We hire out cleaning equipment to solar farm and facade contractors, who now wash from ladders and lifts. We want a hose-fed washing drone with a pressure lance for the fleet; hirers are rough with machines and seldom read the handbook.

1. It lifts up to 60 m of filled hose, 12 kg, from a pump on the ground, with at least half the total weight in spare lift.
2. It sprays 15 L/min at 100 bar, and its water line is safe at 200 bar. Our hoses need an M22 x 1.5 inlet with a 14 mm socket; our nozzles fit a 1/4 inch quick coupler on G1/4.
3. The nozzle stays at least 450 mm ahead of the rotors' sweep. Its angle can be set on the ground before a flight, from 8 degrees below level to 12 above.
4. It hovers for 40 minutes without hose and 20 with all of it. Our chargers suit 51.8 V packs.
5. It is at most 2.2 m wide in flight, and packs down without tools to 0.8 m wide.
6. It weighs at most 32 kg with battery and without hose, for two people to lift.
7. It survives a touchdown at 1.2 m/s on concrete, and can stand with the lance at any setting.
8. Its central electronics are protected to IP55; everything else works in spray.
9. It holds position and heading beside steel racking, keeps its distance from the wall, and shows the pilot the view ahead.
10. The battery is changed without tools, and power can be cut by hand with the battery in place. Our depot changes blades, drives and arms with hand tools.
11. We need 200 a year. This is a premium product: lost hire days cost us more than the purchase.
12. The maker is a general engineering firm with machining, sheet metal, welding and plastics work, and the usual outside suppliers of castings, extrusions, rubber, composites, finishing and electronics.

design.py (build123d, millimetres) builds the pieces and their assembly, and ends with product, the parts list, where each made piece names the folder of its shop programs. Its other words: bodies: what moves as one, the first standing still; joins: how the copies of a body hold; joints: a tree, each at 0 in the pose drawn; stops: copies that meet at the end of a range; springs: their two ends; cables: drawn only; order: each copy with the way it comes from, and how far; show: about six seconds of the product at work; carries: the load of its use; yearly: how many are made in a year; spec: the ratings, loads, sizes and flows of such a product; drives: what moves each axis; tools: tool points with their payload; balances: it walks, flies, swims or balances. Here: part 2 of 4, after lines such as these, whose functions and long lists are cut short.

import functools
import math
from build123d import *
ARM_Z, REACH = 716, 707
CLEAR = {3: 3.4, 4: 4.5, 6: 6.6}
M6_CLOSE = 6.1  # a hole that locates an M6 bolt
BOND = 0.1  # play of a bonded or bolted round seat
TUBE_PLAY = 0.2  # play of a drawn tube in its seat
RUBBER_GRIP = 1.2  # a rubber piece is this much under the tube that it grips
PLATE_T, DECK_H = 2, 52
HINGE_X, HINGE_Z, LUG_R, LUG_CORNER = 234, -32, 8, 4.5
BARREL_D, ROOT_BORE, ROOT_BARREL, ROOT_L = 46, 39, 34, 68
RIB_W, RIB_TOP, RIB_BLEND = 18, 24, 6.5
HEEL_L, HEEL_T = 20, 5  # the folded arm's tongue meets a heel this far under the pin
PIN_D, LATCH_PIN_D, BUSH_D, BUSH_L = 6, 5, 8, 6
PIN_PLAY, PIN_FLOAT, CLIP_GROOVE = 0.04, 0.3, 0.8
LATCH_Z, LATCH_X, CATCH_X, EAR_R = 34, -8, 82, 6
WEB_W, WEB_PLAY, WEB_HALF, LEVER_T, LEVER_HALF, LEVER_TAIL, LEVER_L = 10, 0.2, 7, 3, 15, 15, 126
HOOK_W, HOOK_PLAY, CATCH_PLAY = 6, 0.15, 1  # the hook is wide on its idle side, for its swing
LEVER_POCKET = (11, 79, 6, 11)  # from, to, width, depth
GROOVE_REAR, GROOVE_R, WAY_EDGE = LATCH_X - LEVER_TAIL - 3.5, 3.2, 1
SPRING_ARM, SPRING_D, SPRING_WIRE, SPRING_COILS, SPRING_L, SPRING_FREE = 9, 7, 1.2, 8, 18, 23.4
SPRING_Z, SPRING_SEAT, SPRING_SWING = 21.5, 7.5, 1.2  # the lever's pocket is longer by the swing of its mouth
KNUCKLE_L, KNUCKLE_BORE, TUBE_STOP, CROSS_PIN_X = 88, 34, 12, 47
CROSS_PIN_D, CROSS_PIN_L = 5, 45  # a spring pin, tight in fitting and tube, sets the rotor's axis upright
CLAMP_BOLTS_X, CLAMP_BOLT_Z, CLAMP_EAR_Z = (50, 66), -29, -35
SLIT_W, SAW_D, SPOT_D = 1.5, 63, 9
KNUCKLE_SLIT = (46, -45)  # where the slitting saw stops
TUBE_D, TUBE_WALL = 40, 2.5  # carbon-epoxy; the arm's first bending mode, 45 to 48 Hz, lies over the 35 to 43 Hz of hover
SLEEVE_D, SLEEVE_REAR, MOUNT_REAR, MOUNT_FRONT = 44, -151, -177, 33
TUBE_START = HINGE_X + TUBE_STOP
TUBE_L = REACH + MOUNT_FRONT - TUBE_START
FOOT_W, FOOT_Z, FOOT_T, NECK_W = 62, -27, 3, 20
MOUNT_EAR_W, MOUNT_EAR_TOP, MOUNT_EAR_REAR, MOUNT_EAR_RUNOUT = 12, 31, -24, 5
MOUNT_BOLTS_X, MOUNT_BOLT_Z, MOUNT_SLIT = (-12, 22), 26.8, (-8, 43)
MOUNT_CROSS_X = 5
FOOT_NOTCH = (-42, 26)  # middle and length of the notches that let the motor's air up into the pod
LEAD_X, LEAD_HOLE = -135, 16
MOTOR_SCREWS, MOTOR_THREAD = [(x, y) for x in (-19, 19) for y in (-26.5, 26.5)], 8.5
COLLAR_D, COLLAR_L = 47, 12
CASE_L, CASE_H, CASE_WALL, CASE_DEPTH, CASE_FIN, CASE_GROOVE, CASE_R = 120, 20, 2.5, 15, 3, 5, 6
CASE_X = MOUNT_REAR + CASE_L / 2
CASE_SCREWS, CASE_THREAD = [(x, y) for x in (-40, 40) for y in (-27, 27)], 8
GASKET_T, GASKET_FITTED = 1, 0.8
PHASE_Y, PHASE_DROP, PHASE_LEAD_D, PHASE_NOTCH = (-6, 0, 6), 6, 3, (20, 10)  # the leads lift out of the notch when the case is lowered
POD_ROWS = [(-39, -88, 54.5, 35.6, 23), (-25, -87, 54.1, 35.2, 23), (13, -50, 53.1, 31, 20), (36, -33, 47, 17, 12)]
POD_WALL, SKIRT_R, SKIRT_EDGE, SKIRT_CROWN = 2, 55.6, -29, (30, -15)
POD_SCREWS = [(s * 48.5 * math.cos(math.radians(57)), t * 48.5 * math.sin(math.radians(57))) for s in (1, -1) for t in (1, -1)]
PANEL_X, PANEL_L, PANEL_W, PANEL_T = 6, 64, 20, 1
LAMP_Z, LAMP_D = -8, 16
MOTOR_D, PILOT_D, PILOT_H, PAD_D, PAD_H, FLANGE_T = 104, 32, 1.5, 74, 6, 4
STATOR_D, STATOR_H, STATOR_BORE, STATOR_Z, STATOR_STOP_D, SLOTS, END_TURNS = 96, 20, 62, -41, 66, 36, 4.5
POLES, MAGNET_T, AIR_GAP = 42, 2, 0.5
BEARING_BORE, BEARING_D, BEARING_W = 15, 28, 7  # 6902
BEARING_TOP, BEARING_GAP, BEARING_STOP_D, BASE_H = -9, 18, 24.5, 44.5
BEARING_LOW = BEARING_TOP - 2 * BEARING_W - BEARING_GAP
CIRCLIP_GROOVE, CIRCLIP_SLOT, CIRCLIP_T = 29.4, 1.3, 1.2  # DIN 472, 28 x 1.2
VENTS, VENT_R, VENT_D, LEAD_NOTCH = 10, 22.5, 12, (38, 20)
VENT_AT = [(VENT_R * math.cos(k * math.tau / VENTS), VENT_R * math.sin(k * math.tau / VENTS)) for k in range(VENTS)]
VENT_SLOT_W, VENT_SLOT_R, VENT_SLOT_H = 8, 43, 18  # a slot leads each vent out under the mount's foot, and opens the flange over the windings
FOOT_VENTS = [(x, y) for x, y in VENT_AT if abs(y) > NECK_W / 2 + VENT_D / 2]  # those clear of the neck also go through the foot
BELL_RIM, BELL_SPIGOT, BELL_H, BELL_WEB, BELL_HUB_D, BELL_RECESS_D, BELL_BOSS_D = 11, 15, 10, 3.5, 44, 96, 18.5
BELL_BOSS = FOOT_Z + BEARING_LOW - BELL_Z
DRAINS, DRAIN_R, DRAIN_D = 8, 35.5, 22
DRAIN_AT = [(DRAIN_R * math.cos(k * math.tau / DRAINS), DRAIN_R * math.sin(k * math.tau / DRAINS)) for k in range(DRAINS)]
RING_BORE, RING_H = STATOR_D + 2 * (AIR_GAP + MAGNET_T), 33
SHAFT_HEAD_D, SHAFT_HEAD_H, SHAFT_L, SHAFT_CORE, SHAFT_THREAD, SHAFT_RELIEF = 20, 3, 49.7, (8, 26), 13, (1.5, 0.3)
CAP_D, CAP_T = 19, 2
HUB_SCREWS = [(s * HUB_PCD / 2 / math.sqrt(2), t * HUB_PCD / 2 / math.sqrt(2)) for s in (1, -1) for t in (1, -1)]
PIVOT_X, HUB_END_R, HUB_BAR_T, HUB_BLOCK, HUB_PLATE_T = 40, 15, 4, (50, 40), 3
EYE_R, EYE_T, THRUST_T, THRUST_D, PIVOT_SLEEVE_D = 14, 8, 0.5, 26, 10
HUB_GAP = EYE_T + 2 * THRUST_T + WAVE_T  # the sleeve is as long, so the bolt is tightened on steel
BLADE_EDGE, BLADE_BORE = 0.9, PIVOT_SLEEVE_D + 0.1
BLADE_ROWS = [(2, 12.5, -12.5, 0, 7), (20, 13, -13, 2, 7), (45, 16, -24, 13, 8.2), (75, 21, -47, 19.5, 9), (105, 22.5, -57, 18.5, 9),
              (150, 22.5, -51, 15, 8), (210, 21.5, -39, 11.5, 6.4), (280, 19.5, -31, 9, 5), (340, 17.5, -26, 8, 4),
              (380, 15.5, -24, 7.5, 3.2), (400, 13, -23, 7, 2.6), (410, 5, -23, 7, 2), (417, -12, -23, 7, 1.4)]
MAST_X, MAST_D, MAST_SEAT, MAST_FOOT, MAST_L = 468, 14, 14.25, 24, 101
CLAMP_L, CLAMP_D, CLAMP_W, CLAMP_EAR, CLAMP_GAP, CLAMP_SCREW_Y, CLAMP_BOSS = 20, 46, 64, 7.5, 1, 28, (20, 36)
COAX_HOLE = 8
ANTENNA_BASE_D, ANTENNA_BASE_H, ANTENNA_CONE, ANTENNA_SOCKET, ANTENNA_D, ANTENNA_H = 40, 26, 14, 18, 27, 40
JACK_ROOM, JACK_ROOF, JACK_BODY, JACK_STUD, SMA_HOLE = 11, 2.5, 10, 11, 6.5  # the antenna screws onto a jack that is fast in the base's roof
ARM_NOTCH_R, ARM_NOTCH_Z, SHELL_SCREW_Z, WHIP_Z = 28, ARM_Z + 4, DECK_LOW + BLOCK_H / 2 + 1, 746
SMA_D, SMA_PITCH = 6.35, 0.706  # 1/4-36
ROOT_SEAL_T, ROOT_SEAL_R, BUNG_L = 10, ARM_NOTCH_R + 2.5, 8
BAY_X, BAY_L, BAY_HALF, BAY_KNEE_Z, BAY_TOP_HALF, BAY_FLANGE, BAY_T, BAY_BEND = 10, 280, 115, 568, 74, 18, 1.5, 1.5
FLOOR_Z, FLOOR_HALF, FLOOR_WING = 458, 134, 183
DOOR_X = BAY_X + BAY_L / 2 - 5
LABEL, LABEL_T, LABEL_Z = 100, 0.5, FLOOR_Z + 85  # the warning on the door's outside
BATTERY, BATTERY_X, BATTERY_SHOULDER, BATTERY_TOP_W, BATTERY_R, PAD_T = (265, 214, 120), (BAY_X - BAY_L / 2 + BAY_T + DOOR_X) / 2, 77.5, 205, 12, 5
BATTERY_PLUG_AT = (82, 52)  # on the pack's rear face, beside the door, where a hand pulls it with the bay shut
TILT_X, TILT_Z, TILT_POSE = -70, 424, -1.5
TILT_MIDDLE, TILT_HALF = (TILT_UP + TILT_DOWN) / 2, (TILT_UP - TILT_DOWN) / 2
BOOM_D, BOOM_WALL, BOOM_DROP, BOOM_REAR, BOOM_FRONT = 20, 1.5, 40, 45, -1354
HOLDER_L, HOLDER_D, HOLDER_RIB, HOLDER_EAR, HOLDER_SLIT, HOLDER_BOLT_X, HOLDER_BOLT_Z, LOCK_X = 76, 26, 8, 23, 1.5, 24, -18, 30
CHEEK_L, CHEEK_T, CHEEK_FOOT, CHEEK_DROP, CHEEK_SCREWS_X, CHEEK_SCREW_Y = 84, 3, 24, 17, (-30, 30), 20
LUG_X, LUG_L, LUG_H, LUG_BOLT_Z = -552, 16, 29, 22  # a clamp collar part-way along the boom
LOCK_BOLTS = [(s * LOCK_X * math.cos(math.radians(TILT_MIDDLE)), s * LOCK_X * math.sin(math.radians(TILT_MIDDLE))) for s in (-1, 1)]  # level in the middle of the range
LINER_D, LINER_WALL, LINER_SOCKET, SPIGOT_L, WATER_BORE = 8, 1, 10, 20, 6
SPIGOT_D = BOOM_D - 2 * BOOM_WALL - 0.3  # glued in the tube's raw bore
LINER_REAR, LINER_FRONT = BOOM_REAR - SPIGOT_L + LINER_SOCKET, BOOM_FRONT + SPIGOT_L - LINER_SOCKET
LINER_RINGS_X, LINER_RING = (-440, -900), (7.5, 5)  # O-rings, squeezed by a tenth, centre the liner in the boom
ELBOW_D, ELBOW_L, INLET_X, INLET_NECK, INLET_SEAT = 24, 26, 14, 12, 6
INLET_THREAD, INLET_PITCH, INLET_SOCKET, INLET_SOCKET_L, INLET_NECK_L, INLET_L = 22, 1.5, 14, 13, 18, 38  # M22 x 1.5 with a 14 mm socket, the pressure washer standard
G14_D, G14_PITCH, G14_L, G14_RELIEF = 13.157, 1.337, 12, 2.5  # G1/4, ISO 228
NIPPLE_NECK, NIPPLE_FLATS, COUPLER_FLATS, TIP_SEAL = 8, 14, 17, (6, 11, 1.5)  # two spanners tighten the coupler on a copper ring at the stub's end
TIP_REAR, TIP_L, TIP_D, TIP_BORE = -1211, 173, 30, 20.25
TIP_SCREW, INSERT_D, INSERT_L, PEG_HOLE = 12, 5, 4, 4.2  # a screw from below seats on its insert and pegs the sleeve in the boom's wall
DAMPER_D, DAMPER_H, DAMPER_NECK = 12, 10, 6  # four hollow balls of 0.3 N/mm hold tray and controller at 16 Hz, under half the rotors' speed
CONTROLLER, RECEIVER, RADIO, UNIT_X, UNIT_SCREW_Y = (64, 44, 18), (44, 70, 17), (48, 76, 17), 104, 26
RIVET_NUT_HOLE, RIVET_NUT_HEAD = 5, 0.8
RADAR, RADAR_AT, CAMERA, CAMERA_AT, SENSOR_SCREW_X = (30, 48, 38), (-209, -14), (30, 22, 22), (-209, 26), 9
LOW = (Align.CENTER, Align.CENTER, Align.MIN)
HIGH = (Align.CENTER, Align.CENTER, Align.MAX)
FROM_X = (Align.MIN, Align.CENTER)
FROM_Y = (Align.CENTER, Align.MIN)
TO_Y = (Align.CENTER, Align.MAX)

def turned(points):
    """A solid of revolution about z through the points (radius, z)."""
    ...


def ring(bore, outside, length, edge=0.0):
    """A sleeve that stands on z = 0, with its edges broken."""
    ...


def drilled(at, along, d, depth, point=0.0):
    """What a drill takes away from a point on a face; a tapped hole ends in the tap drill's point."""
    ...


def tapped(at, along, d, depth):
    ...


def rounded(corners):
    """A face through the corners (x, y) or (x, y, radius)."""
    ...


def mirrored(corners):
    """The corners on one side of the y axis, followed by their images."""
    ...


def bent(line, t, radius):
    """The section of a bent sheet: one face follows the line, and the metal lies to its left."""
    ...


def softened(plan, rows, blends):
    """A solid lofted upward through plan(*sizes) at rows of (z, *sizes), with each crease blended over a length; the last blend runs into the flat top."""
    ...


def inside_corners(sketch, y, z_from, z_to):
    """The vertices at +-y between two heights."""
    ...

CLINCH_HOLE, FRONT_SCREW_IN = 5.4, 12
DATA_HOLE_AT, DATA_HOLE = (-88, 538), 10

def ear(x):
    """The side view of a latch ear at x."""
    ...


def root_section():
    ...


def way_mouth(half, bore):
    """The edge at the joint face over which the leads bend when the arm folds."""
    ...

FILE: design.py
def make_root_seal():
    """A foam arch over the root, which the edge of the shell's notch presses; y runs up from the arm's axis."""
    deck = DECK_H / 2
    barrel = root_section() & Pos(0, deck) * Rectangle(2 * BARREL_D, 2 * DECK_H, align=TO_Y)
    with BuildPart() as arch:
        with BuildSketch():
            with Locations((0, ARM_NOTCH_Z - ARM_Z)):
                Circle(ROOT_SEAL_R)
                Rectangle(2 * ROOT_SEAL_R, deck + ARM_NOTCH_Z - ARM_Z, align=TO_Y)
            add(barrel, mode=Mode.SUBTRACT)
        extrude(amount=ROOT_SEAL_T)
    return arch.part


def knuckle_section():
    with BuildSketch() as section:
        Circle(BARREL_D / 2)
        Rectangle(RIB_W, LATCH_Z + EAR_R + 1, align=FROM_Y)
        Rectangle(RIB_W, LUG_R - HINGE_Z + 1, align=TO_Y)
        fillet(inside_corners(section, RIB_W / 2, -RIB_TOP, RIB_TOP), 1)
        Circle(KNUCKLE_BORE / 2, mode=Mode.SUBTRACT)
    return section.sketch


def knuckle_side():
    bottom, top = HINGE_Z - LUG_R, HINGE_Z + LUG_R
    first, last = CLAMP_BOLTS_X
    with BuildSketch() as side:
        add(rounded([(-LUG_R, bottom, LUG_R), (HEEL_L + 2, bottom, 2), (HEEL_L + 8, -RIB_TOP, 4.2), (first - 14, -RIB_TOP, 4), (first - 7, CLAMP_EAR_Z, 4), (last + 7, CLAMP_EAR_Z, 4),
                     (last + 14, -RIB_TOP, 4), (KNUCKLE_L, -RIB_TOP), (KNUCKLE_L, RIB_TOP), (0, RIB_TOP), (0, top), (-LUG_R, top, LUG_CORNER)]))
        add(ear(CATCH_X))
        fillet(inside_corners(side, CATCH_X - EAR_R, 0, LATCH_Z - 1), 4)
    return side.sketch


def slit(end, length):
    """What a slitting saw takes away in the plane y = 0, running in from +x to its end."""
    with BuildPart() as cut:
        with BuildSketch(Plane.XZ):
            SlotCenterPoint((end[0] + length / 2, end[1]), end, SAW_D)
        extrude(amount=SLIT_W / 2, both=True)
    return cut.part


def make_knuckle():
    with BuildPart() as knuckle:
        extrude(Plane.YZ.offset(-LUG_R) * knuckle_section(), amount=KNUCKLE_L + LUG_R)
        extrude(Plane.XZ * knuckle_side(), amount=BARREL_D, both=True, mode=Mode.INTERSECT)
        add(drilled((TUBE_STOP, 0, 0), (1, 0, 0), TUBE_D + TUBE_PLAY, KNUCKLE_L), mode=Mode.SUBTRACT)
        chamfer(knuckle.faces().sort_by(Axis.X)[-1].inner_wires().edges(), 0.5)
        chamfer(way_mouth(knuckle, KNUCKLE_BORE), WAY_EDGE)
        with Locations((CATCH_X, 0, RIB_TOP)):
            Box(40, WEB_W + CATCH_PLAY, 30, align=LOW, mode=Mode.SUBTRACT)
        add(slit(KNUCKLE_SLIT, KNUCKLE_L), mode=Mode.SUBTRACT)
        for x, z, d in ((0, HINGE_Z, BUSH_D), (CATCH_X, LATCH_Z, LATCH_PIN_D), (CROSS_PIN_X, 0, CROSS_PIN_D), *[(x, CLAMP_BOLT_Z, CLEAR[4]) for x in CLAMP_BOLTS_X]):
            add(drilled((x, -BARREL_D, z), (0, 1, 0), d, 2 * BARREL_D), mode=Mode.SUBTRACT)
    return knuckle.part


HOOK_SHIFT = (HOOK_W - LATCH_PIN_D) / 2 - HOOK_PLAY
HOOK_AT = (CATCH_X - LATCH_X - HOOK_SHIFT, -math.sqrt(((HOOK_W - LATCH_PIN_D + PIN_PLAY) / 2) ** 2 - HOOK_SHIFT ** 2))  # the round end of the hook rests on the pin


def spring_pocket():
    with BuildSketch() as pocket:
        with Locations((-SPRING_ARM - SPRING_SWING / 2, 0)):
            SlotCenterToCenter(SPRING_SWING, SPRING_SEAT)
    return pocket.sketch


def make_latch_lever():
    """A hook on a T section, about its pivot; the ramp at its nose lets the arm snap in."""
    hook, (start, end, width, depth) = CATCH_X - LATCH_X, LEVER_POCKET
    with BuildPart() as lever:
        with BuildSketch(Plane.XZ):
            add(rounded([(-LEVER_TAIL, -WEB_HALF), (hook + 9, -WEB_HALF, 3), (LEVER_L - 6, WEB_HALF - 1), (LEVER_L - 6, WEB_HALF), (-LEVER_TAIL, WEB_HALF)]))
            with Locations((HOOK_AT[0], HOOK_AT[1] - WEB_HALF)):
                SlotCenterToCenter(2 * WEB_HALF, HOOK_W, rotation=90, mode=Mode.SUBTRACT)
            Circle(LATCH_PIN_D / 2, mode=Mode.SUBTRACT)
        extrude(amount=WEB_W / 2, both=True)
        with BuildSketch(Plane.XY.offset(WEB_HALF)):
            edge = [(-LEVER_TAIL, LEVER_HALF, 8), (26, LEVER_HALF, 20), (46, 10, 20), (LEVER_L, 10, 5)]
            add(rounded([*edge, *[(x, -y, r) for x, y, r in reversed(edge)]]))
        extrude(amount=LEVER_T)
        chamfer(lever.faces().sort_by(Axis.Z)[-1].edges(), 1)
        extrude(Plane.XY.offset(-WEB_HALF) * spring_pocket(), amount=SPRING_Z + SPRING_L - LATCH_Z + WEB_HALF, mode=Mode.SUBTRACT)
        with BuildSketch(Plane.XY.offset(-WEB_HALF)):
            with Locations(((start + end) / 2, 0)):
                SlotOverall(end - start, width)
        extrude(amount=depth, mode=Mode.SUBTRACT)
    return lever.part


def make_latch_spring():
    return ring(SPRING_D - 2 * SPRING_WIRE, SPRING_D, SPRING_L)


CLIPS = {PIN_D: (5, 11, 0.7), LATCH_PIN_D: (4, 9, 0.7)}  # DIN 6799: groove, outside, thickness


def clip_pin(d, grip, stock=0.0):
    """A headed pin with a groove for its clip; the head bears on z = 0."""
    r, head, groove, start = (d - PIN_PLAY) / 2 + stock, d / 2 + 1.5, CLIPS[d][0] / 2, -grip - PIN_FLOAT
    end = start - CLIP_GROOVE - 2
    return turned([(0, 1.5), (head - 0.4, 1.5), (head, 1.1), (head, 0), (r, 0), (r, start), (groove, start), (groove, start - CLIP_GROOVE), (r, start - CLIP_GROOVE), (r, end + 0.5 + stock), (r - stock - 0.5, end), (0, end)])


def make_hinge_pin():
    return clip_pin(PIN_D, BARREL_D)


def make_latch_pin():
    return clip_pin(LATCH_PIN_D, RIB_W)


# ---------------------------------------------------------------- arm and pod

def arm_tube_holes(mast):
    """Mouth, direction, size and depth of each hole; the tube lies along x from its root end."""
    holes = [((x - TUBE_START, -TUBE_D / 2, 0), (0, 1, 0), CROSS_PIN_D, TUBE_D + 2) for x in (HINGE_X + CROSS_PIN_X, REACH + MOUNT_CROSS_X)]
    holes += [((REACH + LEAD_X - TUBE_START, 0, -TUBE_D / 2), (0, 0, 1), LEAD_HOLE, 10)]
    return holes + [((MAST_X - TUBE_START, 0, TUBE_D / 2), (0, 0, -1), COAX_HOLE, 6)] * mast


def arm_tube(mast):
    with BuildPart() as tube:
        with BuildSketch(Plane.YZ):
            Circle(TUBE_D / 2)
            Circle(TUBE_D / 2 - TUBE_WALL, mode=Mode.SUBTRACT)
        extrude(amount=TUBE_L)
        for hole in arm_tube_holes(mast):
            add(drilled(*hole), mode=Mode.SUBTRACT)
    return tube.part


def make_front_arm_tube():
    return arm_tube(False)


def make_rear_arm_tube():
    return arm_tube(True)


def mount_section(stock=0.0):
    with BuildSketch() as section:
        Circle(SLEEVE_D / 2)
        Rectangle(NECK_W, -FOOT_Z, align=TO_Y)
        Rectangle(MOUNT_EAR_W, MOUNT_EAR_TOP, align=FROM_Y)
        with Locations((0, FOOT_Z)):
            RectangleRounded(FOOT_W, FOOT_T, 0.5, align=FROM_Y)
        fillet(inside_corners(section, NECK_W / 2, FOOT_Z + 1, 0), 1.5)
        fillet(inside_corners(section, MOUNT_EAR_W / 2, 0, SLEEVE_D / 2), 0.5)
        Circle((TUBE_D + TUBE_PLAY - stock) / 2, mode=Mode.SUBTRACT)
    return section.sketch


def foot_notches():
    x, length = FOOT_NOTCH
    with BuildSketch() as notches:
        with Locations((x, 0)), GridLocations(0, FOOT_W, 1, 2):
            RectangleRounded(length, FOOT_W - NECK_W - 6, 6.5)
    return notches.sketch


def make_motor_mount():
    r = SLEEVE_D / 2
    with BuildPart() as mount:
        extrude(Plane.YZ.offset(MOUNT_REAR) * mount_section(), amount=MOUNT_FRONT - MOUNT_REAR)
        with Locations((SLEEVE_REAR, 0, FOOT_Z + FOOT_T)):
            Box(50, FOOT_W, 80, align=(Align.MAX, Align.CENTER, Align.MIN), mode=Mode.SUBTRACT)
        chamfer([e for e in mount.edges().filter_by(GeomType.CIRCLE) if abs(2 * e.radius - TUBE_D - TUBE_PLAY) < 1e-3 and e.arc_center.X < 0], 0.5)
        extrude(Plane.XY.offset(FOOT_Z) * foot_notches(), amount=FOOT_T, mode=Mode.SUBTRACT)
        runout = Plane.XZ * rounded([(MOUNT_REAR, r), (MOUNT_EAR_REAR, r, MOUNT_EAR_RUNOUT), (MOUNT_EAR_REAR, 2 * r), (MOUNT_REAR, 2 * r)])
        revolve(runout.rotate(Axis.X, -40), Axis.X, 80, mode=Mode.SUBTRACT)  # the clamp ears stay only under the pod
        add(slit(MOUNT_SLIT, 60), mode=Mode.SUBTRACT)
        for x in MOUNT_BOLTS_X:
            add(drilled((x, -r, MOUNT_BOLT_Z), (0, 1, 0), CLEAR[4], 2 * r), mode=Mode.SUBTRACT)
        add(drilled((MOUNT_CROSS_X, -r - 1, 0), (0, 1, 0), CROSS_PIN_D, 2 * r + 2), mode=Mode.SUBTRACT)
        for (x, y), d, depth in [*[(p, CLEAR[4], FOOT_T) for p in MOTOR_SCREWS], *[((CASE_X + x, y), CLEAR[3], FOOT_T) for x, y in CASE_SCREWS],
                                 *[(p, VENT_D, FOOT_T) for p in FOOT_VENTS], ((LEAD_X, 0), LEAD_HOLE, 14), ((0, 0), PILOT_D + BOND, PILOT_H + 0.5)]:
            add(drilled((x, y, FOOT_Z), (0, 0, 1), d, depth), mode=Mode.SUBTRACT)
    return mount.part


def make_sleeve_collar():
    """A rubber ring that keeps the water out of the mount's mouth."""
    return ring(TUBE_D - RUBBER_GRIP, COLLAR_D, COLLAR_L)


def case_pocket():
    x, y, boss = CASE_L / 2 - CASE_WALL, FOOT_W / 2 - CASE_WALL, CASE_SCREWS[-1][0]
    waist = CASE_SCREWS[-1][1] - 4
    quarter = [(boss - 11, y, 4.5), (boss - 5, waist, 4.5), (x, waist, 4.5)]
    return rounded(mirrored([*[(a, -b, r) for a, b, r in quarter], *reversed(quarter)]))


CASE_GROOVES_Y = (-21, -14, -7, 0, 7, 14, 21)


def make_controller_case():
    with BuildPart() as case:
        with BuildSketch():
            RectangleRounded(CASE_L, FOOT_W, CASE_R)
        extrude(amount=-CASE_H)
        extrude(case_pocket(), amount=CASE_DEPTH, dir=(0, 0, -1), mode=Mode.SUBTRACT)
        with Locations(*[(0, y, -CASE_H) for y in CASE_GROOVES_Y]):
            Box(CASE_L + 2, CASE_GROOVE, CASE_FIN, align=LOW, mode=Mode.SUBTRACT)
        for x, y in CASE_SCREWS:
            add(tapped((x, y, 0), (0, 0, -1), 3, CASE_THREAD), mode=Mode.SUBTRACT)
        with Locations((CASE_L / 2, 0, 0)):
            Box(4 * CASE_WALL, *PHASE_NOTCH, align=HIGH, mode=Mode.SUBTRACT)
    return case.part


def make_case_gasket():
    with BuildPart() as gasket:
        with BuildSketch():
            RectangleRounded(CASE_L, FOOT_W, CASE_R)
            RectangleRounded(CASE_L - 10, FOOT_W - 18, 5, mode=Mode.SUBTRACT)
            with Locations(*CASE_SCREWS):
                Circle(CLEAR[3] / 2, mode=Mode.SUBTRACT)
        extrude(amount=GASKET_T)
    return gasket.part


POD_SEAT_Z = FOOT_Z - PAD_H


def pod_plan(rear, nose, half, nose_radius, rear_radius):
    return rounded([(-rear, -half, rear_radius), (nose, -half, nose_radius), (nose, half, nose_radius), (-rear, half, rear_radius)])


@functools.cache
def pod_body(wall=0.0):
    """The pod as one solid, a faceted ridge on a round skirt; with a wall, the room under it."""
    bottom = POD_ROWS[0][0] - bool(wall)
    insets = [(0, 1, 1, 1), (0.4, 1, 1, 1), (0.35, 1.2, 1, 1), (1, 0.5, 0.75, 0.55)]
    rows = [(z - a * wall, -rear - b * wall, nose - c * wall, half - d * wall, radius - wall, 7 - wall) for (z, rear, nose, half, radius), (a, b, c, d) in zip(POD_ROWS, insets)]
    rows[0] = (bottom, *rows[0][1:])
    with BuildPart() as pod:
        add(softened(pod_plan, rows, (2, 3, 2 - wall / 2)))
        crown = SKIRT_CROWN[1] - 1.14 * wall
        with BuildSketch(Plane.XZ):
            add(rounded([(0, bottom), (SKIRT_R - wall, bottom), (SKIRT_R - wall - 0.3, SKIRT_EDGE - 0.6 * wall, 5 - wall), (SKIRT_CROWN[0], crown), (0, crown)]))
        revolve(axis=Axis.Z)
    return pod.part


def pod_bosses(width, z):
    """Drafted pockets for the pod's screws, open to the outside, from z upward."""
    with BuildPart() as pockets:
        for x, y in POD_SCREWS:
            with BuildSketch(Plane.XY.offset(z)):
                SlotCenterPoint((1.15 * x, 1.15 * y), (x, y), width)
            extrude(amount=14, taper=-1)
    return pockets.part


def pod_dents():
    """What the outside of the pod gives up: screw pockets and holes, and the seat and window of its panel."""
    top = POD_ROWS[-1][0]
    with BuildPart() as window:
        with BuildSketch(Plane.XY.offset(top - PANEL_T)):
            with Locations((PANEL_X, 0)):
                RectangleRounded(PANEL_L + 0.4, PANEL_W + 0.4, 4.2)
        extrude(amount=2)
        with BuildSketch(Plane.XY.offset(top - POD_WALL)):
            with Locations((PANEL_X, 0)):
                RectangleRounded(PANEL_L - 8, PANEL_W - 8, 2)
        extrude(amount=2)
    return [pod_bosses(7, POD_SEAT_Z + POD_WALL), window.part, *[drilled((x, y, POD_SEAT_Z + 3), (0, 0, -1), CLEAR[3], 3) for x, y in POD_SCREWS]]


def pod_mouth():
    """The opening at the rear for the sleeve and the controller case."""
    r, half, step = SLEEVE_D / 2 + 0.6, FOOT_W / 2 + 0.6, FOOT_Z + FOOT_T + 4.5
    with BuildPart() as mouth:
        with BuildSketch(Plane.YZ.offset(-100)):
            Circle(r)
            add(rounded(mirrored([(half + 0.5, -41), (half, step, 2), (r + 0.6, step + 2, 2), (r, 0)])))
        extrude(amount=68)
    return mouth.part


def pod_lamp_hole():
    return drilled((POD_ROWS[2][2] - 3, 0, LAMP_Z), (1, 0, 0), LAMP_D + BOND, 40)


def make_pod_cover():
    with BuildPart() as pod:
        add(pod_body())
        add(pod_body(POD_WALL) - pod_bosses(7 + 2 * POD_WALL, POD_SEAT_Z), mode=Mode.SUBTRACT)
        for cut in (*pod_dents(), pod_mouth(), pod_lamp_hole()):
            add(cut, mode=Mode.SUBTRACT)
    return pod.part


def make_pod_panel():
    with BuildPart() as panel:
        with BuildSketch():
            RectangleRounded(PANEL_L, PANEL_W, 4)
        extrude(amount=PANEL_T)
    return panel.part


# ---------------------------------------------------------------- motor and propeller

def motor_base_blank():
    seat, bore, flange = (STATOR_BORE - BOND / 2) / 2, BEARING_D / 2, -PAD_H - FLANGE_T
    return turned([(BEARING_STOP_D / 2, PILOT_H), (PILOT_D / 2 - 0.4, PILOT_H), (PILOT_D / 2, PILOT_H - 0.4), (PILOT_D / 2, 0), (PAD_D / 2, 0), (PAD_D / 2, -PAD_H),
                   (MOTOR_D / 2, -PAD_H), (MOTOR_D / 2, flange), (STATOR_STOP_D / 2, flange), (STATOR_STOP_D / 2, STATOR_Z + STATOR_H), (seat, STATOR_Z + STATOR_H),
                   (seat, 0.8 - BASE_H), (seat - 0.8, -BASE_H), (bore + 0.5, -BASE_H), (bore, 0.5 - BASE_H), (bore, BEARING_LOW - CIRCLIP_SLOT),
                   (CIRCLIP_GROOVE / 2, BEARING_LOW - CIRCLIP_SLOT), (CIRCLIP_GROOVE / 2, BEARING_LOW), (bore, BEARING_LOW), (bore, BEARING_TOP), (BEARING_STOP_D / 2, BEARING_TOP)])


def make_motor_base():
    with BuildPart() as base:
        add(motor_base_blank())
        with Locations(*VENT_AT):
            Hole(VENT_D / 2, 2 * BASE_H)
        with BuildSketch():
            with PolarLocations((VENT_R + VENT_SLOT_R) / 2, VENTS):
                SlotCenterToCenter(VENT_SLOT_R - VENT_R, VENT_SLOT_W)
        extrude(amount=-VENT_SLOT_H, mode=Mode.SUBTRACT)
        with BuildSketch():
            with Locations((-LEAD_NOTCH[0] - 15, 0)):
                RectangleRounded(30, LEAD_NOTCH[1], 4.5)
        extrude(amount=-PAD_H - FLANGE_T, mode=Mode.SUBTRACT)
        for x, y in MOTOR_SCREWS:
            add(tapped((x, y, 0), (0, 0, -1), 4, MOTOR_THREAD), mode=Mode.SUBTRACT)
        with Locations(*POD_SCREWS):
            Hole(3 / 2, BASE_H)
    return base.part


def bell_blank():
    bore, spigot, boss = (BEARING_BORE + 0.02) / 2, (RING_BORE - BOND / 2) / 2, BELL_BOSS_D / 2
    return turned([(bore + 0.5, 0), (MOTOR_D / 2 - 1.5, 0), (MOTOR_D / 2, 1.5), (MOTOR_D / 2, BELL_RIM), (spigot, BELL_RIM), (spigot, BELL_SPIGOT - 0.6), (spigot - 0.6, BELL_SPIGOT),
                   (boss, BELL_SPIGOT), (boss, BELL_BOSS), (bore, BELL_BOSS), (bore, 0.5)])


def make_bell():
    """With its ring, magnets and shaft it is balanced to G2.5, by putty in the recess."""
    with BuildPart() as bell:
        add(bell_blank())
        with Locations((0, 0, BELL_WEB)):
            add(ring(BELL_HUB_D, BELL_RECESS_D, BELL_SPIGOT), mode=Mode.SUBTRACT)
        with Locations((0, 0, BELL_H)):
            add(ring(BELL_BOSS_D, BELL_RECESS_D - 1, BELL_SPIGOT), mode=Mode.SUBTRACT)
        with Locations(*DRAIN_AT):
            Hole(DRAIN_D / 2, 2 * BELL_H)
        with Locations(*HUB_SCREWS):
            Hole(4 / 2, 2 * BELL_H)
    return bell.part


def make_flux_ring():
    return ring(RING_BORE, MOTOR_D, RING_H, 0.3)


def shaft_blank(stock=0.0):
    r, head, neck = BEARING_BORE / 2 + stock, SHAFT_HEAD_D / 2, BEARING_BORE / 2 - SHAFT_RELIEF[1]
    return turned([(0, -SHAFT_HEAD_H), (head - 0.5, -SHAFT_HEAD_H), (head, 0.5 - SHAFT_HEAD_H), (head, 0), (neck, 0), (neck, SHAFT_RELIEF[0]), (r, SHAFT_RELIEF[0]),
                   (r, SHAFT_L - 0.6 - stock), (r - stock - 0.6, SHAFT_L), (0, SHAFT_L)])


def make_motor_shaft():
    d, depth = SHAFT_CORE
    with BuildPart() as shaft:
        add(shaft_blank())
        add(tapped((0, 0, SHAFT_L), (0, 0, -1), 6, SHAFT_THREAD), mode=Mode.SUBTRACT)
        add(turned([(0, -SHAFT_HEAD_H), (d / 2, -SHAFT_HEAD_H), (d / 2, depth - SHAFT_HEAD_H), (0, depth - SHAFT_HEAD_H + 0.3 * d)]), mode=Mode.SUBTRACT)
    return shaft.part


def make_inner_spacer():
    return ring(BEARING_BORE + BOND, BELL_BOSS_D, BEARING_GAP, 0.2)


def make_outer_spacer():
    return ring(BEARING_STOP_D, BEARING_D - BOND, BEARING_GAP, 0.2)


def make_shaft_cap():
    return ring(CLEAR[6], CAP_D, CAP_T)


def hub_outline():
    with BuildSketch() as outline:
        x, y, end = HUB_BLOCK[0] / 2, HUB_BLOCK[1] / 2, PIVOT_X + HUB_END_R
        add(rounded(mirrored([(x - 10, -y, 20), (end, -12, 11), (end, 12, 11), (x - 10, y, 20)])))
        with GridLocations(2 * PIVOT_X, 0, 2, 1):
            Circle(M6_CLOSE / 2, mode=Mode.SUBTRACT)
        with Locations(*HUB_SCREWS):
            Circle(CLEAR[4] / 2, mode=Mode.SUBTRACT)
        Circle((SHAFT_HEAD_D + BOND / 2) / 2, mode=Mode.SUBTRACT)
    return outline.sketch


def make_propeller_hub():
    with BuildPart() as hub:
        extrude(hub_outline(), amount=-HUB_BAR_T - HUB_GAP)
        with Locations(*[(side * (HUB_BLOCK[0] / 2 + 20), 0, -HUB_BAR_T) for side in (-1, 1)]):
            Box(40, 2 * HUB_BLOCK[1], HUB_GAP, align=HIGH, mode=Mode.SUBTRACT)
    return hub.part


def make_hub_plate():
    with BuildPart() as plate:
        extrude(hub_outline(), amount=HUB_PLATE_T)
    return plate.part


def make_pivot_sleeve():
    return ring(M6_CLOSE, PIVOT_SLEEVE_D - 0.1, HUB_GAP, 0.2)


def make_thrust_washer():
    return ring(PIVOT_SLEEVE_D + 0.2, THRUST_D, THRUST_T)


CHORD = (0, 0.03, 0.12, 0.3, 0.55, 0.82, 1)


@functools.cache
def blade_rows(count=26):
    """Rows at even steps on curves through the given ones, which never overshoot them."""
    steps = [math.hypot(b[0] - a[0], 3 * (b[1] - a[1])) for a, b in zip(BLADE_ROWS, BLADE_ROWS[1:])]
    rates = [[(v - u) / h for u, v in zip(a, b)] for a, b, h in zip(BLADE_ROWS, BLADE_ROWS[1:], steps)]
    slopes = [rates[0], *([2 * p * q / (p + q) if p * q > 0 else 0 for p, q in zip(a, b)] for a, b in zip(rates, rates[1:])), rates[-1]]
    rows = []
    for i in range(count):
        s, k = i * sum(steps) / (count - 1), 0
        while k < len(steps) - 1 and s > steps[k]:
            s, k = s - steps[k], k + 1
        t, h = s / steps[k], steps[k]
        rows.append([(1 + 2 * t) * (1 - t) ** 2 * a + t * (1 - t) ** 2 * h * p + t * t * (3 - 2 * t) * b + t * t * (t - 1) * h * q
                     for a, b, p, q in zip(BLADE_ROWS[k], BLADE_ROWS[k + 1], slopes[k], slopes[k + 1])])
    return rows


def blade_station(row, hand):
    """Points (y, z of the mean line, half thickness) from the leading to the trailing edge. The shank's oval turns into a cambered aerofoil."""
    x, lead, trail, pitch, thick = row
    foil, points = min(max((x - 20) / 55, 0), 1), []
    for u in CHORD:
        y = lead + (trail - lead) * u
        full = foil * 2.6 * math.sqrt(u) * (1 - u) + (1 - foil) * 2 * math.sqrt(u * (1 - u))
        points.append((hand * y, y * math.tan(math.radians(pitch)) + foil * 0.14 * (lead - trail) * u * (1 - u), (BLADE_EDGE + (thick - BLADE_EDGE) * full) / 2))
    return points


def blade_skin(row, hand, side):
    """The upper (1) or lower (-1) curve of a section."""
    return Edge.make_spline([Vector(row[0], y, z + side * half) for y, z, half in blade_station(row, hand)], parameters=[u ** 0.6 for u in CHORD])


def blade_eye():
    with BuildPart() as eye:
        Cylinder(EYE_R, EYE_T)
        fillet(eye.edges().filter_by(GeomType.CIRCLE), 0.6)
    return eye.part


def blade(hand):
    """A carbon-epoxy blade, sold in pairs that are matched and balanced."""
    sections = []
    for row in blade_rows():
        top, bottom = blade_skin(row, hand, 1), blade_skin(row, hand, -1)
        sections.append(Face(Wire([top, Edge.make_line(top @ 1, bottom @ 1), bottom, Edge.make_line(bottom @ 0, top @ 0)])))
    with BuildPart() as part:
        loft(sections)
        Cylinder(EYE_R - 1, EYE_T, mode=Mode.SUBTRACT)
        add(blade_eye())
        Hole(BLADE_BORE / 2, EYE_T)
    return part.part


def make_anticlockwise_blade():
    return blade(1)


def make_clockwise_blade():
    return blade(-1)


# ---------------------------------------------------------------- antenna masts

def clamp_half(boss):
    with BuildSketch() as section:
        Circle(CLAMP_D / 2)
        RectangleRounded(CLAMP_W, 2 * CLAMP_EAR, 1.5)
        if boss:
            RectangleRounded(CLAMP_BOSS[0], 2 * CLAMP_BOSS[1], 1.5)
            fillet(inside_corners(section, CLAMP_BOSS[0] / 2, 0, CLAMP_D / 2), 3.2)
        fillet([v for v in section.vertices() if abs(v.Y - CLAMP_EAR) < 1e-3 and abs(v.X) < CLAMP_D / 2], 3.2)
        Circle(TUBE_D / 2, mode=Mode.SUBTRACT)
        with Locations((0, CLAMP_GAP / 2)):
            Rectangle(2 * CLAMP_W, CLAMP_W, align=TO_Y, mode=Mode.SUBTRACT)
    return section.sketch


def make_mast_clamp():
    with BuildPart() as clamp:
        extrude(Plane.YZ * clamp_half(True), amount=CLAMP_L / 2, both=True)
        with GridLocations(0, 2 * CLAMP_SCREW_Y, 1, 2):
            Hole(CLEAR[3] / 2, CLAMP_W)
        Hole(COAX_HOLE / 2, CLAMP_W)
        add(drilled((0, 0, MAST_FOOT), (0, 0, 1), MAST_SEAT, CLAMP_W), mode=Mode.SUBTRACT)
    return clamp.part


def make_mast_strap():
    with BuildPart() as strap:
        extrude(Plane.YZ * clamp_half(False), amount=CLAMP_L / 2, both=True)
        with GridLocations(0, 2 * CLAMP_SCREW_Y, 1, 2):
            Hole(3 / 2, CLAMP_W)
    return strap.part


def make_mast():
    return ring(MAST_D - 2, MAST_D, MAST_L)


def make_antenna_base():
    r, top, socket = ANTENNA_BASE_D / 2, ANTENNA_BASE_H + ANTENNA_CONE, (MAST_D + TUBE_PLAY) / 2
    return turned([(socket + 0.5, 0), (r - 2, 0), (r, 2), (r, ANTENNA_BASE_H), (ANTENNA_D / 2 + 0.5, top), (SMA_HOLE / 2, top), (SMA_HOLE / 2, top - JACK_ROOF), (JACK_ROOM / 2, top - JACK_ROOF),
                   (JACK_ROOM / 2, ANTENNA_SOCKET), (socket, ANTENNA_SOCKET), (socket, 0.5)])


# ---------------------------------------------------------------- lance

CHEEK_TOP = FLOOR_Z - PLATE_T - TILT_Z
CHEEK_LINE = [(HOLDER_RIB / 2 + CHEEK_FOOT + CHEEK_T, CHEEK_TOP), (HOLDER_RIB / 2, CHEEK_TOP), (HOLDER_RIB / 2, -CHEEK_DROP)]


def make_lance_cheek():
    """One of two cheeks about the lance's pivot; the ends of its slots are the stops."""
    with BuildPart() as cheek:
        extrude(Plane.YZ * bent(CHEEK_LINE, CHEEK_T, CHEEK_T), amount=CHEEK_L / 2, both=True)
        fillet(cheek.edges().filter_by(Axis.Y).group_by(Axis.Z)[0], 8)
        fillet(cheek.edges().filter_by(Axis.Z).group_by(Axis.Y)[-1], 4)
        with BuildSketch(Plane.XZ):
            Circle(6.2 / 2)
            for middle in (0, 180):
                with BuildLine(mode=Mode.PRIVATE):
                    path = CenterArc((0, 0), LOCK_X, middle - TILT_HALF + 0.2, 2 * TILT_HALF - 0.4)
                SlotArc(path, 6.2)
        extrude(amount=HOLDER_RIB, both=True, mode=Mode.SUBTRACT)
        with Locations(*[(x, CHEEK_SCREW_Y, CHEEK_TOP) for x in CHEEK_SCREWS_X]):
            Hole(CLEAR[4] / 2, 2 * CHEEK_T)
    return cheek.part


def holder_section():
    with BuildSketch() as section:
        Circle(HOLDER_D / 2)
        RectangleRounded(HOLDER_RIB, BOOM_DROP + 8, 1, align=FROM_Y)
        RectangleRounded(HOLDER_RIB + 2, HOLDER_EAR, 1, align=TO_Y)
        fillet(inside_corners(section, HOLDER_RIB / 2, 5, HOLDER_D / 2) + inside_corners(section, HOLDER_RIB / 2 + 1, -HOLDER_D / 2, -5), 1)
        Circle((BOOM_D + BOND / 2) / 2, mode=Mode.SUBTRACT)
    return section.sketch


HOLDER_HOLES = [*[(x, BOOM_DROP + z, M6_CLOSE) for x, z in ((0, 0), *LOCK_BOLTS)], *[(x, HOLDER_BOLT_Z, CLEAR[4]) for x in (-HOLDER_BOLT_X, HOLDER_BOLT_X)]]


def make_lance_holder():
    with BuildPart() as holder:
        extrude(Plane.YZ * holder_section(), amount=HOLDER_L / 2, both=True)
        Box(HOLDER_L, HOLDER_SLIT, HOLDER_D, align=HIGH, mode=Mode.SUBTRACT)
        for x, z, d in HOLDER_HOLES:
            add(drilled((x, -HOLDER_D, z), (0, 1, 0), d, 2 * HOLDER_D), mode=Mode.SUBTRACT)
    return holder.part

def boom_collar_blank():
    with BuildPart() as collar:
        with BuildSketch(Plane.YZ) as section:
            Circle(HOLDER_D / 2)
            RectangleRounded(HOLDER_RIB + 2, LUG_H, 2, align=FROM_Y)
            fillet([v for v in section.vertices() if abs(abs(v.X) - HOLDER_RIB / 2 - 1) < 1e-3 and v.Y < HOLDER_D / 2], 3.2)
        extrude(amount=LUG_L / 2, both=True)
    return collar.part


def make_boom_collar():
    with BuildPart() as collar:
        add(boom_collar_blank())
        add(drilled((-LUG_L, 0, 0), (1, 0, 0), BOOM_D + BOND / 2, 2 * LUG_L), mode=Mode.SUBTRACT)
        Box(LUG_L, HOLDER_SLIT, LUG_H, align=LOW, mode=Mode.SUBTRACT)
        add(drilled((0, -HOLDER_D, LUG_BOLT_Z), (0, 1, 0), CLEAR[4], 2 * HOLDER_D), mode=Mode.SUBTRACT)
    return collar.part


BOOM_HOLE = ((-BOOM_D / 2, 0, BOOM_REAR - TIP_REAR + TIP_SCREW), (1, 0, 0), PEG_HOLE, 3 * BOOM_WALL)


def make_boom():
    with BuildPart() as boom:
        add(ring(BOOM_D - 2 * BOOM_WALL, BOOM_D, BOOM_REAR - BOOM_FRONT))
        add(drilled(*BOOM_HOLE), mode=Mode.SUBTRACT)
    return boom.part


def make_liner():
    return ring(LINER_D - 2 * LINER_WALL, LINER_D, LINER_REAR - LINER_FRONT)


def elbow_blank():
    """About the shoulder on which the boom ends; its spigot points to +z."""
    r, spigot, socket, way = ELBOW_D / 2, SPIGOT_D / 2, (LINER_D + TUBE_PLAY) / 2, WATER_BORE / 2
    return turned([(0, -ELBOW_L), (r - 1, -ELBOW_L), (r, 1 - ELBOW_L), (r, 0), (spigot, 0), (spigot, SPIGOT_L - 1), (spigot - 1, SPIGOT_L), (socket, SPIGOT_L),
                   (socket, SPIGOT_L - LINER_SOCKET), (way, SPIGOT_L - LINER_SOCKET), (way, -INLET_X - way - 1), (0, -INLET_X - 1.6 * way - 1)])


def make_elbow():
    with BuildPart() as elbow:
        add(elbow_blank())
        add(drilled((-INLET_SEAT, 0, -INLET_X), (-1, 0, 0), INLET_NECK + BOND, ELBOW_D), mode=Mode.SUBTRACT)
        add(drilled((0, 0, -INLET_X), (-1, 0, 0), WATER_BORE - 1, ELBOW_D), mode=Mode.SUBTRACT)
    return elbow.part


def make_inlet():
    neck, r, socket, way = INLET_NECK / 2, INLET_THREAD / 2, INLET_SOCKET / 2, WATER_BORE / 2
    return turned([(way, 0), (neck - 0.5, 0), (neck, 0.5), (neck, INLET_NECK_L), (r - 1.2, INLET_NECK_L), (r, INLET_NECK_L + 1.2), (r, INLET_L - 1.2), (r - 1.2, INLET_L),
                   (socket + 0.8, INLET_L), (socket, INLET_L - 0.8), (socket, INLET_L - INLET_SOCKET_L), (way, INLET_L - INLET_SOCKET_L)])


def tip_nipple_blank():
    spigot, r, socket, way, start, end = SPIGOT_D / 2, G14_D / 2, (LINER_D + TUBE_PLAY) / 2, WATER_BORE / 2, NIPPLE_NECK + G14_RELIEF, NIPPLE_NECK + G14_L
    return turned([(socket, -SPIGOT_L), (spigot - 0.5, -SPIGOT_L), (spigot, 0.5 - SPIGOT_L), (spigot, NIPPLE_NECK - 1), (spigot - 1, NIPPLE_NECK), (r - 1, NIPPLE_NECK), (r - 1, start), (r, start),
                   (r, end - 1), (r - 1, end), (way, end), (way, LINER_SOCKET - SPIGOT_L), (socket, LINER_SOCKET - SPIGOT_L)])


def make_tip_nipple():
    with BuildPart() as nipple:
        add(tip_nipple_blank())
        with GridLocations(0, NIPPLE_FLATS + 4, 1, 2):
            Box(SPIGOT_D, 4, NIPPLE_NECK, align=LOW, mode=Mode.SUBTRACT)
    return nipple.part


def tip_sleeve_blank():
    r, bore = TIP_D / 2, TIP_BORE / 2
    with BuildPart() as sleeve:
        with BuildSketch(Plane.XZ):
            add(rounded([(bore, 0), (r - 1, 0), (r, 1), (r, 24), (r - 1, 27), (r - 1, 100, 60), (r - 2.5, 122, 60), (r, 150, 40), (r, TIP_L - 8, 15), (r - 3, TIP_L), (bore, TIP_L)]))
        revolve(axis=Axis.Z)
    return sleeve.part


def make_tip_sleeve():
    with BuildPart() as sleeve:
        add(tip_sleeve_blank())
        add(drilled((0, 0, TIP_SCREW), (-1, 0, 0), INSERT_D, TIP_D), mode=Mode.SUBTRACT)
    return sleeve.part


# ---------------------------------------------------------------- bought parts

KEYS = {3: 2.5, 4: 3, 6: 5}
CAP_HEADS, BUTTON_HEADS = {3: (5.5, 3), 4: (7, 4), 6: (10, 6)}, {3: (5.7, 1.65, 2), 4: (7.6, 2.2, 2.5), 6: (10.5, 3.3, 4)}
LOCK_NUTS = {4: (7, 3.2, 5), 6: (10, 5.2, 7)}
WASHER_T = 1.6


def shank(d, length):
    return [(0, -length), (0.39 * d, -length), (d / 2, 0.11 * d - length), (d / 2, 0)]


def cap_screw(d, length):
    across, high = CAP_HEADS[d]
    with BuildPart() as screw:
        add(turned([*shank(d, length), (across / 2, 0), (across / 2, 0.9 * high), (0.45 * across, high), (0, high)]))
        with BuildSketch(Plane.XY.offset(high)):
            RegularPolygon(KEYS[d] / 2, 6, major_radius=False)
        extrude(amount=-0.55 * high, mode=Mode.SUBTRACT)
    return screw.part


def button_screw(d, length):
    across, high, key = BUTTON_HEADS[d]
    with BuildPart() as screw:
        with BuildSketch(Plane.XZ):
            with BuildLine():
                Polyline((0.26 * across, high), (0, high), *shank(d, length), (across / 2, 0), (across / 2, 0.15 * high))
                RadiusArc((across / 2, 0.15 * high), (0.26 * across, high), -0.55 * across)
            make_face()
        revolve(axis=Axis.Z)
        with BuildSketch(Plane.XY.offset(high)):
            RegularPolygon(key / 2, 6, major_radius=False)
        extrude(amount=-0.6 * high, mode=Mode.SUBTRACT)
    return screw.part


def make_tip_insert():
    return turned([(2, -INSERT_L), (INSERT_D / 2, -INSERT_L), (INSERT_D / 2, 0), (2, 0)])


def make_lock_washer():
    with BuildPart() as washer:
        add(ring(6.1, 11.8, WASHER_T))
        Box(12, 0.6, WASHER_T, align=(Align.MIN, Align.CENTER, Align.MIN), mode=Mode.SUBTRACT)
    return washer.part


def lock_nut(d):
    flats, high, overall = LOCK_NUTS[d]
    with BuildPart() as nut:
        with BuildSketch():
            RegularPolygon(flats / 2, 6, major_radius=False)
        extrude(amount=high)
        Cylinder(0.47 * flats, overall, align=LOW)
        Hole(d / 2, overall)
    return nut.part


def make_clinch_nut():
    return turned([(2, -0.9), (CLINCH_HOLE / 2, -0.9), (CLINCH_HOLE / 2, 0), (3.95, 0), (3.95, 2), (2, 2)])


def e_clip(d):
    groove, outside, thick = CLIPS[d]
    with BuildPart() as clip:
        with BuildSketch():
            Circle(outside / 2)
            Circle(groove / 2, mode=Mode.SUBTRACT)
            Rectangle(outside, 0.82 * groove, align=FROM_X, mode=Mode.SUBTRACT)
        extrude(amount=thick)
    return clip.part


def make_cross_pin():
    with BuildPart() as pin:
        Cylinder(CROSS_PIN_D / 2, CROSS_PIN_L)
        chamfer(pin.edges().filter_by(GeomType.CIRCLE), 0.5)
        Hole(CROSS_PIN_D / 2 - 1, CROSS_PIN_L)
        Box(CROSS_PIN_D, 0.6, CROSS_PIN_L, align=(Align.MIN, Align.CENTER, Align.CENTER), mode=Mode.SUBTRACT)
    return pin.part


def make_wing_nut():
    with BuildPart() as nut:
        Cone(6, 4.8, 7.8, align=LOW)
        extrude(Plane.XZ * rounded(mirrored([(5, 2.8), (15, 10, 2), (13, 15.6, 2), (8, 15.6, 2), (4, 7.8)])), amount=1.2, both=True)
        Hole(3, 20)
    return nut.part


def make_thumb_screw():
    with BuildPart() as screw:
        add(turned([*shank(4, 8), (4, 0), (4, 6), (7.6, 6), (8, 6.4), (8, 9.1), (7.6, 9.5), (0, 9.5)]))
    return screw.part


def make_hose_eye():
    with BuildPart() as eye:
        add(turned([*shank(6, 13), (10, 0), (10, 2.7), (2.5, 6), (0, 6)]))
        with Locations(Location((0, 0, 18), (90, 0, 0))):
            Torus(14, 4)
    return eye.part


GROMMETS = {12: (8, 16), 40: (32, 47)}  # by the panel's hole: bore, flange

# Where the leads pierce each skin: x, y and diameter
PACK_LEAD_D, POWER_LEAD_D, SIGNAL_LEAD_D, COAX_D, LAMP_LEAD_D, SENSOR_LEAD_D, DATA_LEAD_D = 8, 4.5, 2.5, 2.8, 2, 3, 3.5
SENSOR_LEAD_Y, WIRE_Y, THIN_LEAD_X = 1.8, 3.2, 5
LOOM_D, LOOM_Z, LOOM_X = 13, -9.5, (-44, 92)  # a conduit sheathes each arm's leads through the fold; x from the joint face
POWER_Z, SIGNAL_Z, COAX_Z = LOOM_Z, LOOM_Z + 5, LOOM_Z - 4.7
FRONT_ARM_LEADS = [(-WIRE_Y, POWER_Z, POWER_LEAD_D), (WIRE_Y, POWER_Z, POWER_LEAD_D), (0, SIGNAL_Z, SIGNAL_LEAD_D)]
REAR_ARM_LEADS = [*FRONT_ARM_LEADS, (0, COAX_Z, COAX_D)]
CASE_LEADS = [(0, -WIRE_Y, POWER_LEAD_D), (0, WIRE_Y, POWER_LEAD_D), (-THIN_LEAD_X, 0, SIGNAL_LEAD_D), (THIN_LEAD_X, 0, LAMP_LEAD_D)]


def skinned(rim, bore, z, leads):
    """A rubber ring that is closed by a skin at z; each lead is laid in through a slit, and stretches its hole."""
    with BuildPart() as closed:
        add(rim)
        with BuildSketch(Plane.XY.offset(z)):
            Circle(bore / 2)
            for x, y, d in leads:
                with Locations((x, y)):
                    Circle(d / 2, mode=Mode.SUBTRACT)
        extrude(amount=1)
    return closed.part


def grommet(hole, leads):
    r, (bore, flange) = hole / 2, (size / 2 for size in GROMMETS[hole])
    rim = turned([(bore, 2), (flange - 0.6, 2), (flange, 1.4), (flange, 0), (r, 0), (r, -PLATE_T), (flange, -PLATE_T), (flange, -PLATE_T - 1.4), (flange - 0.6, -PLATE_T - 2), (bore, -PLATE_T - 2)])
    return skinned(rim, 2 * bore, -1.5, leads)


def cable_sleeve(hole, bore, length):
    """A rubber sleeve, a little over its hole, that keeps leads off the hole's edges."""
    return ring(bore, 1.03 * hole, length)


def bung(hole, length, wall, leads):
    return skinned(cable_sleeve(hole, hole - 2 * wall, length), hole - 2 * wall, 0, leads)


def make_phase_grommet():
    """It hangs from z = 0 in the case's notch, a little over size, and is slit down to each lead."""
    width, depth = PHASE_NOTCH
    with BuildPart() as seal:
        Box(CASE_WALL + 1.5, 1.03 * width, depth, align=HIGH)
        for y in PHASE_Y:
            add(drilled((-CASE_WALL, y, -PHASE_DROP), (1, 0, 0), PHASE_LEAD_D, 2 * CASE_WALL), mode=Mode.SUBTRACT)
    return seal.part


def make_liner_ring():
    bore, cord = LINER_RING
    with BuildPart() as o_ring:
        Torus((bore + cord) / 2, cord / 2)
    return o_ring.part


def make_data_contact():
    """Four sprung pins on a flange inside the bay's front; the lead is moulded on outside."""
    with BuildPart() as contact:
        add(turned([(0, -BAY_T - 10), (2.6, -BAY_T - 10), (3.6, -BAY_T - 2), (DATA_HOLE / 2 - BOND, -BAY_T - 1), (DATA_HOLE / 2 - BOND, 0), (7, 0), (7, 2.5), (0, 2.5)]))
        with GridLocations(4, 4, 2, 2):
            Cylinder(0.75, (DOOR_X - BAY_X + BAY_L / 2 - BAY_T - BATTERY[0]) / 2, align=LOW)
    return contact.part


def make_circlip():
    outer = CIRCLIP_GROOVE / 2
    with BuildPart() as clip:
        with BuildSketch():
            Circle(outer)
            with Locations((0, -0.6)):
                Circle(outer - 2.3, mode=Mode.SUBTRACT)
            with Locations((-4.7, -11.4), (4.7, -11.4)):
                Circle(2.1)
                Circle(1, mode=Mode.SUBTRACT)
            Rectangle(5.4, 2 * outer, align=TO_Y, mode=Mode.SUBTRACT)
        extrude(amount=CIRCLIP_T)
    return clip.part


def make_bearing_outer_ring():
    r = BEARING_D / 2
    return turned([(12, 0), (r - 0.3, 0), (r, 0.3), (r, BEARING_W - 0.3), (r - 0.3, BEARING_W), (12, BEARING_W), (12, BEARING_W - 0.3), (9.7, BEARING_W - 0.3), (9.7, 0.3), (12, 0.3)])


def make_damper():
    """A hollow ball with a grooved neck at each end, which is pulled through its plate."""
    neck, lip, ball, middle = DAMPER_NECK / 2, DAMPER_NECK / 2 + 1.2, DAMPER_D / 2, DAMPER_H / 2
    half = [(1.8, -PLATE_T - 2), (neck, -PLATE_T - 2), (lip, -PLATE_T - 0.8), (lip, -PLATE_T), (neck, -PLATE_T), (neck, 0), (lip, 0)]
    with BuildPart() as damper:
        with BuildSketch(Plane.XZ):
            with BuildLine():
                lower, upper = Polyline(*half), Polyline(*[(r, DAMPER_H - z) for r, z in half])
                ThreePointArc(lower @ 1, (ball, middle), upper @ 1)
                Line(lower @ 0, upper @ 0)
            make_face()
        revolve(axis=Axis.Z)
        with Locations((0, 0, middle)):
            Sphere(ball - 1.2, mode=Mode.SUBTRACT)
    return damper.part


def make_stator():
    """Laminated core with a coil on each tooth."""
    r, yoke = STATOR_D / 2, STATOR_BORE / 2 + 4
    with BuildPart() as stator:
        with BuildSketch():
            Circle(r)
            Circle(STATOR_BORE / 2, mode=Mode.SUBTRACT)
            with PolarLocations(yoke, SLOTS, start_angle=180 / SLOTS):
                Rectangle(r, 1.4, align=FROM_X, mode=Mode.SUBTRACT)
        extrude(amount=STATOR_H)
        with Locations((0, 0, STATOR_H / 2)), PolarLocations(yoke + 5.8, SLOTS):
            Box(10.4, 4.4, STATOR_H + 2 * END_TURNS)
    return stator.part


def make_magnet_ring():
    with BuildPart() as magnets:
        with BuildSketch():
            Circle((RING_BORE - BOND / 2) / 2)
            Circle(STATOR_D / 2 + AIR_GAP, mode=Mode.SUBTRACT)
            with PolarLocations(STATOR_D / 2, POLES):
                Rectangle(2 * (AIR_GAP + MAGNET_T - 0.6), 1, mode=Mode.SUBTRACT)
        extrude(amount=STATOR_H)
    return magnets.part


ESC_POWER_X, ESC_PHASE_X, ESC_TERMINAL = LEAD_X - CASE_X, 2, 6


def make_speed_controller():
    """A metal-backed board with its transistors and capacitors, and a socket for each lead's plug."""
    with BuildPart() as board:
        Box(106, 42, 2, align=LOW)
        with Locations((16, 0, 2)), GridLocations(13, 26, 4, 2):
            Box(10, 11, 2.4, align=LOW)
        with Locations((36, 0, 2)):
            Box(9, 9, 1.4, align=LOW)
        with Locations(*[(-40, y, 6.8) for y in (-12, 0, 12)]):
            Cylinder(5, 22, rotation=(0, 90, 0))
        with Locations((ESC_POWER_X, 0, 2)):
            Box(16, 14, ESC_TERMINAL - 2, align=LOW)
        with Locations(*[(ESC_PHASE_X, y, 2) for y in PHASE_Y]):
            Box(10, 4.6, CASE_DEPTH - PHASE_DROP + 0.5, align=LOW)
    return board.part


LAMP_X, LAMP_BACK = 54, 12


def make_lamp():
    with BuildPart() as lamp:
        with BuildSketch(Plane.XZ):
            add(rounded([(0, -LAMP_BACK), (LAMP_D / 2, -LAMP_BACK), (LAMP_D / 2, 0), (11, 0), (11, 3.5, 2.5), (0, 5)]))
        revolve(axis=Axis.Z)
    return lamp.part


def make_satellite_antenna():
    with BuildPart() as antenna:
        Cylinder(ANTENNA_D / 2, ANTENNA_H, align=LOW)
        fillet(antenna.faces().sort_by(Axis.Z)[-1].edges(), 3)
        Cylinder(JACK_ROOM / 2, 3, align=LOW, mode=Mode.SUBTRACT)
        Cylinder(SMA_D / 2, JACK_STUD - JACK_ROOF + 0.5, align=LOW, mode=Mode.SUBTRACT)
    return antenna.part


def make_antenna_jack():
    """An SMA bulkhead jack; its hexagon bears on z = 0."""
    with BuildPart() as jack:
        with BuildSketch():
            RegularPolygon(4, 6, major_radius=False)
        extrude(amount=-2)
        Cylinder(2.5, JACK_BODY, align=HIGH)
        Cylinder(SMA_D / 2, JACK_STUD, align=LOW)
    return jack.part


WHIP_OUT, WHIP_L, WHIP_LEAN, WHIP_STUD = 17, 80, 27, 8


def make_whip_antenna():
    way = Vector(-math.sin(math.radians(WHIP_LEAN)), -math.cos(math.radians(WHIP_LEAN)), 0.08)
    with BuildPart() as whip:
        Cylinder(SMA_D / 2, WHIP_STUD, align=HIGH)
        Cylinder(5.5, WHIP_OUT, align=LOW)
        with Locations((0, 0, WHIP_OUT)):
            Sphere(6.2)
        add(Plane(origin=(0, 0, WHIP_OUT), z_dir=way) * turned([(0, 0), (5.2, 0), (4.4, WHIP_L - 2), (2.6, WHIP_L), (0, WHIP_L)]))
    return whip.part


def sma_nut():
    with BuildPart() as nut:
        with BuildSketch():
            RegularPolygon(4, 6, major_radius=False)
            Circle(SMA_D / 2, mode=Mode.SUBTRACT)
        extrude(amount=2.5)
    return nut.part


def cased_unit(size, screws=(), hanging=False):
    """A cased unit that stands on z = 0 with through holes for M3, or hangs from it by M3 threads."""
    with BuildPart() as unit:
        Box(*size, align=HIGH if hanging else LOW)
        fillet(unit.edges().filter_by(Axis.Z), 4)
        chamfer(unit.faces().sort_by(Axis.Z)[0 if hanging else -1].edges(), 1.5)
        for x, y in screws:
            add(drilled((x, y, 0), (0, 0, -1), 3, 6) if hanging else drilled((x, y, 0), (0, 0, 1), CLEAR[3], size[2]), mode=Mode.SUBTRACT)
    return unit.part


def make_rivet_nut():
    """M3, drawn as set."""
    r = RIVET_NUT_HOLE / 2
    return turned([(1.85, RIVET_NUT_HEAD), (4, RIVET_NUT_HEAD), (4, 0), (r, 0), (r, -PLATE_T), (1.35 * r, -PLATE_T), (1.35 * r, -3.2), (r - 0.05, -3.2), (r - 0.05, -6.9), (1.5, -6.9), (1.5, -3.2), (1.85, -3.2)])


UNIT_HOLES, SENSOR_HOLES = [(0, -UNIT_SCREW_Y), (0, UNIT_SCREW_Y)], [(-SENSOR_SCREW_X, 0), (SENSOR_SCREW_X, 0)]


def make_camera():
    with BuildPart() as camera:
        add(cased_unit(CAMERA, SENSOR_HOLES, True))
        with Locations((-CAMERA[0] / 2, 0, -CAMERA[2] / 2)):
            Cylinder(6.5, 8, rotation=(0, 90, 0))
    return camera.part


SOCKET_SIZE = (42, 21, 10.4)


def make_power_socket():
    """An XT90 socket with its plug in it, lying along x; the cut corners key it."""
    with BuildPart() as socket:
        with Locations((SOCKET_SIZE[0] / 2 - 12, 0, 0)):
            Box(*SOCKET_SIZE, align=LOW)
        chamfer(socket.edges().filter_by(Axis.X).group_by(Axis.Y)[-1], 2.5)
    return socket.part


PLUG_SIZE, PLUG_IN = (40, 18, 32), 12
PLUG_GRIP = 0.06  # the socket is this much under the plug


def make_battery():
    length, width, height = BATTERY
    with BuildPart() as battery:
        outline = [(width / 2, 0, 4), (width / 2, BATTERY_SHOULDER, 1), (BATTERY_TOP_W / 2, BATTERY_SHOULDER), (BATTERY_TOP_W / 2, height, 8)]
        extrude(Plane.YZ * rounded(mirrored(outline)), amount=length / 2, both=True)
        with BuildSketch():
            RectangleRounded(length, width, BATTERY_R)
        extrude(amount=height, mode=Mode.INTERSECT)
        with Locations((length / 2, *BATTERY_PLUG_AT)):
            Box(2 * PLUG_IN, PLUG_SIZE[1] - PLUG_GRIP, PLUG_SIZE[2], mode=Mode.SUBTRACT)
        with BuildSketch(Plane.YZ.offset(length / 2 - 30)):  # handle
            with Locations((0, height + 8)):
                RectangleRounded(120, 52, 12)
                RectangleRounded(100, 32, 6, mode=Mode.SUBTRACT)
        extrude(amount=16)
    return battery.part


def make_battery_plug():
    with BuildPart() as plug:
        Box(*PLUG_SIZE, align=(Align.MIN, Align.CENTER, Align.CENTER))
        chamfer(plug.faces().sort_by(Axis.X)[-1].edges(), 2)
    return plug.part


def make_warning_label():
    with BuildPart() as label:
        with BuildSketch():
            RectangleRounded(LABEL, LABEL, 4)
        extrude(amount=LABEL_T)
    return label.part
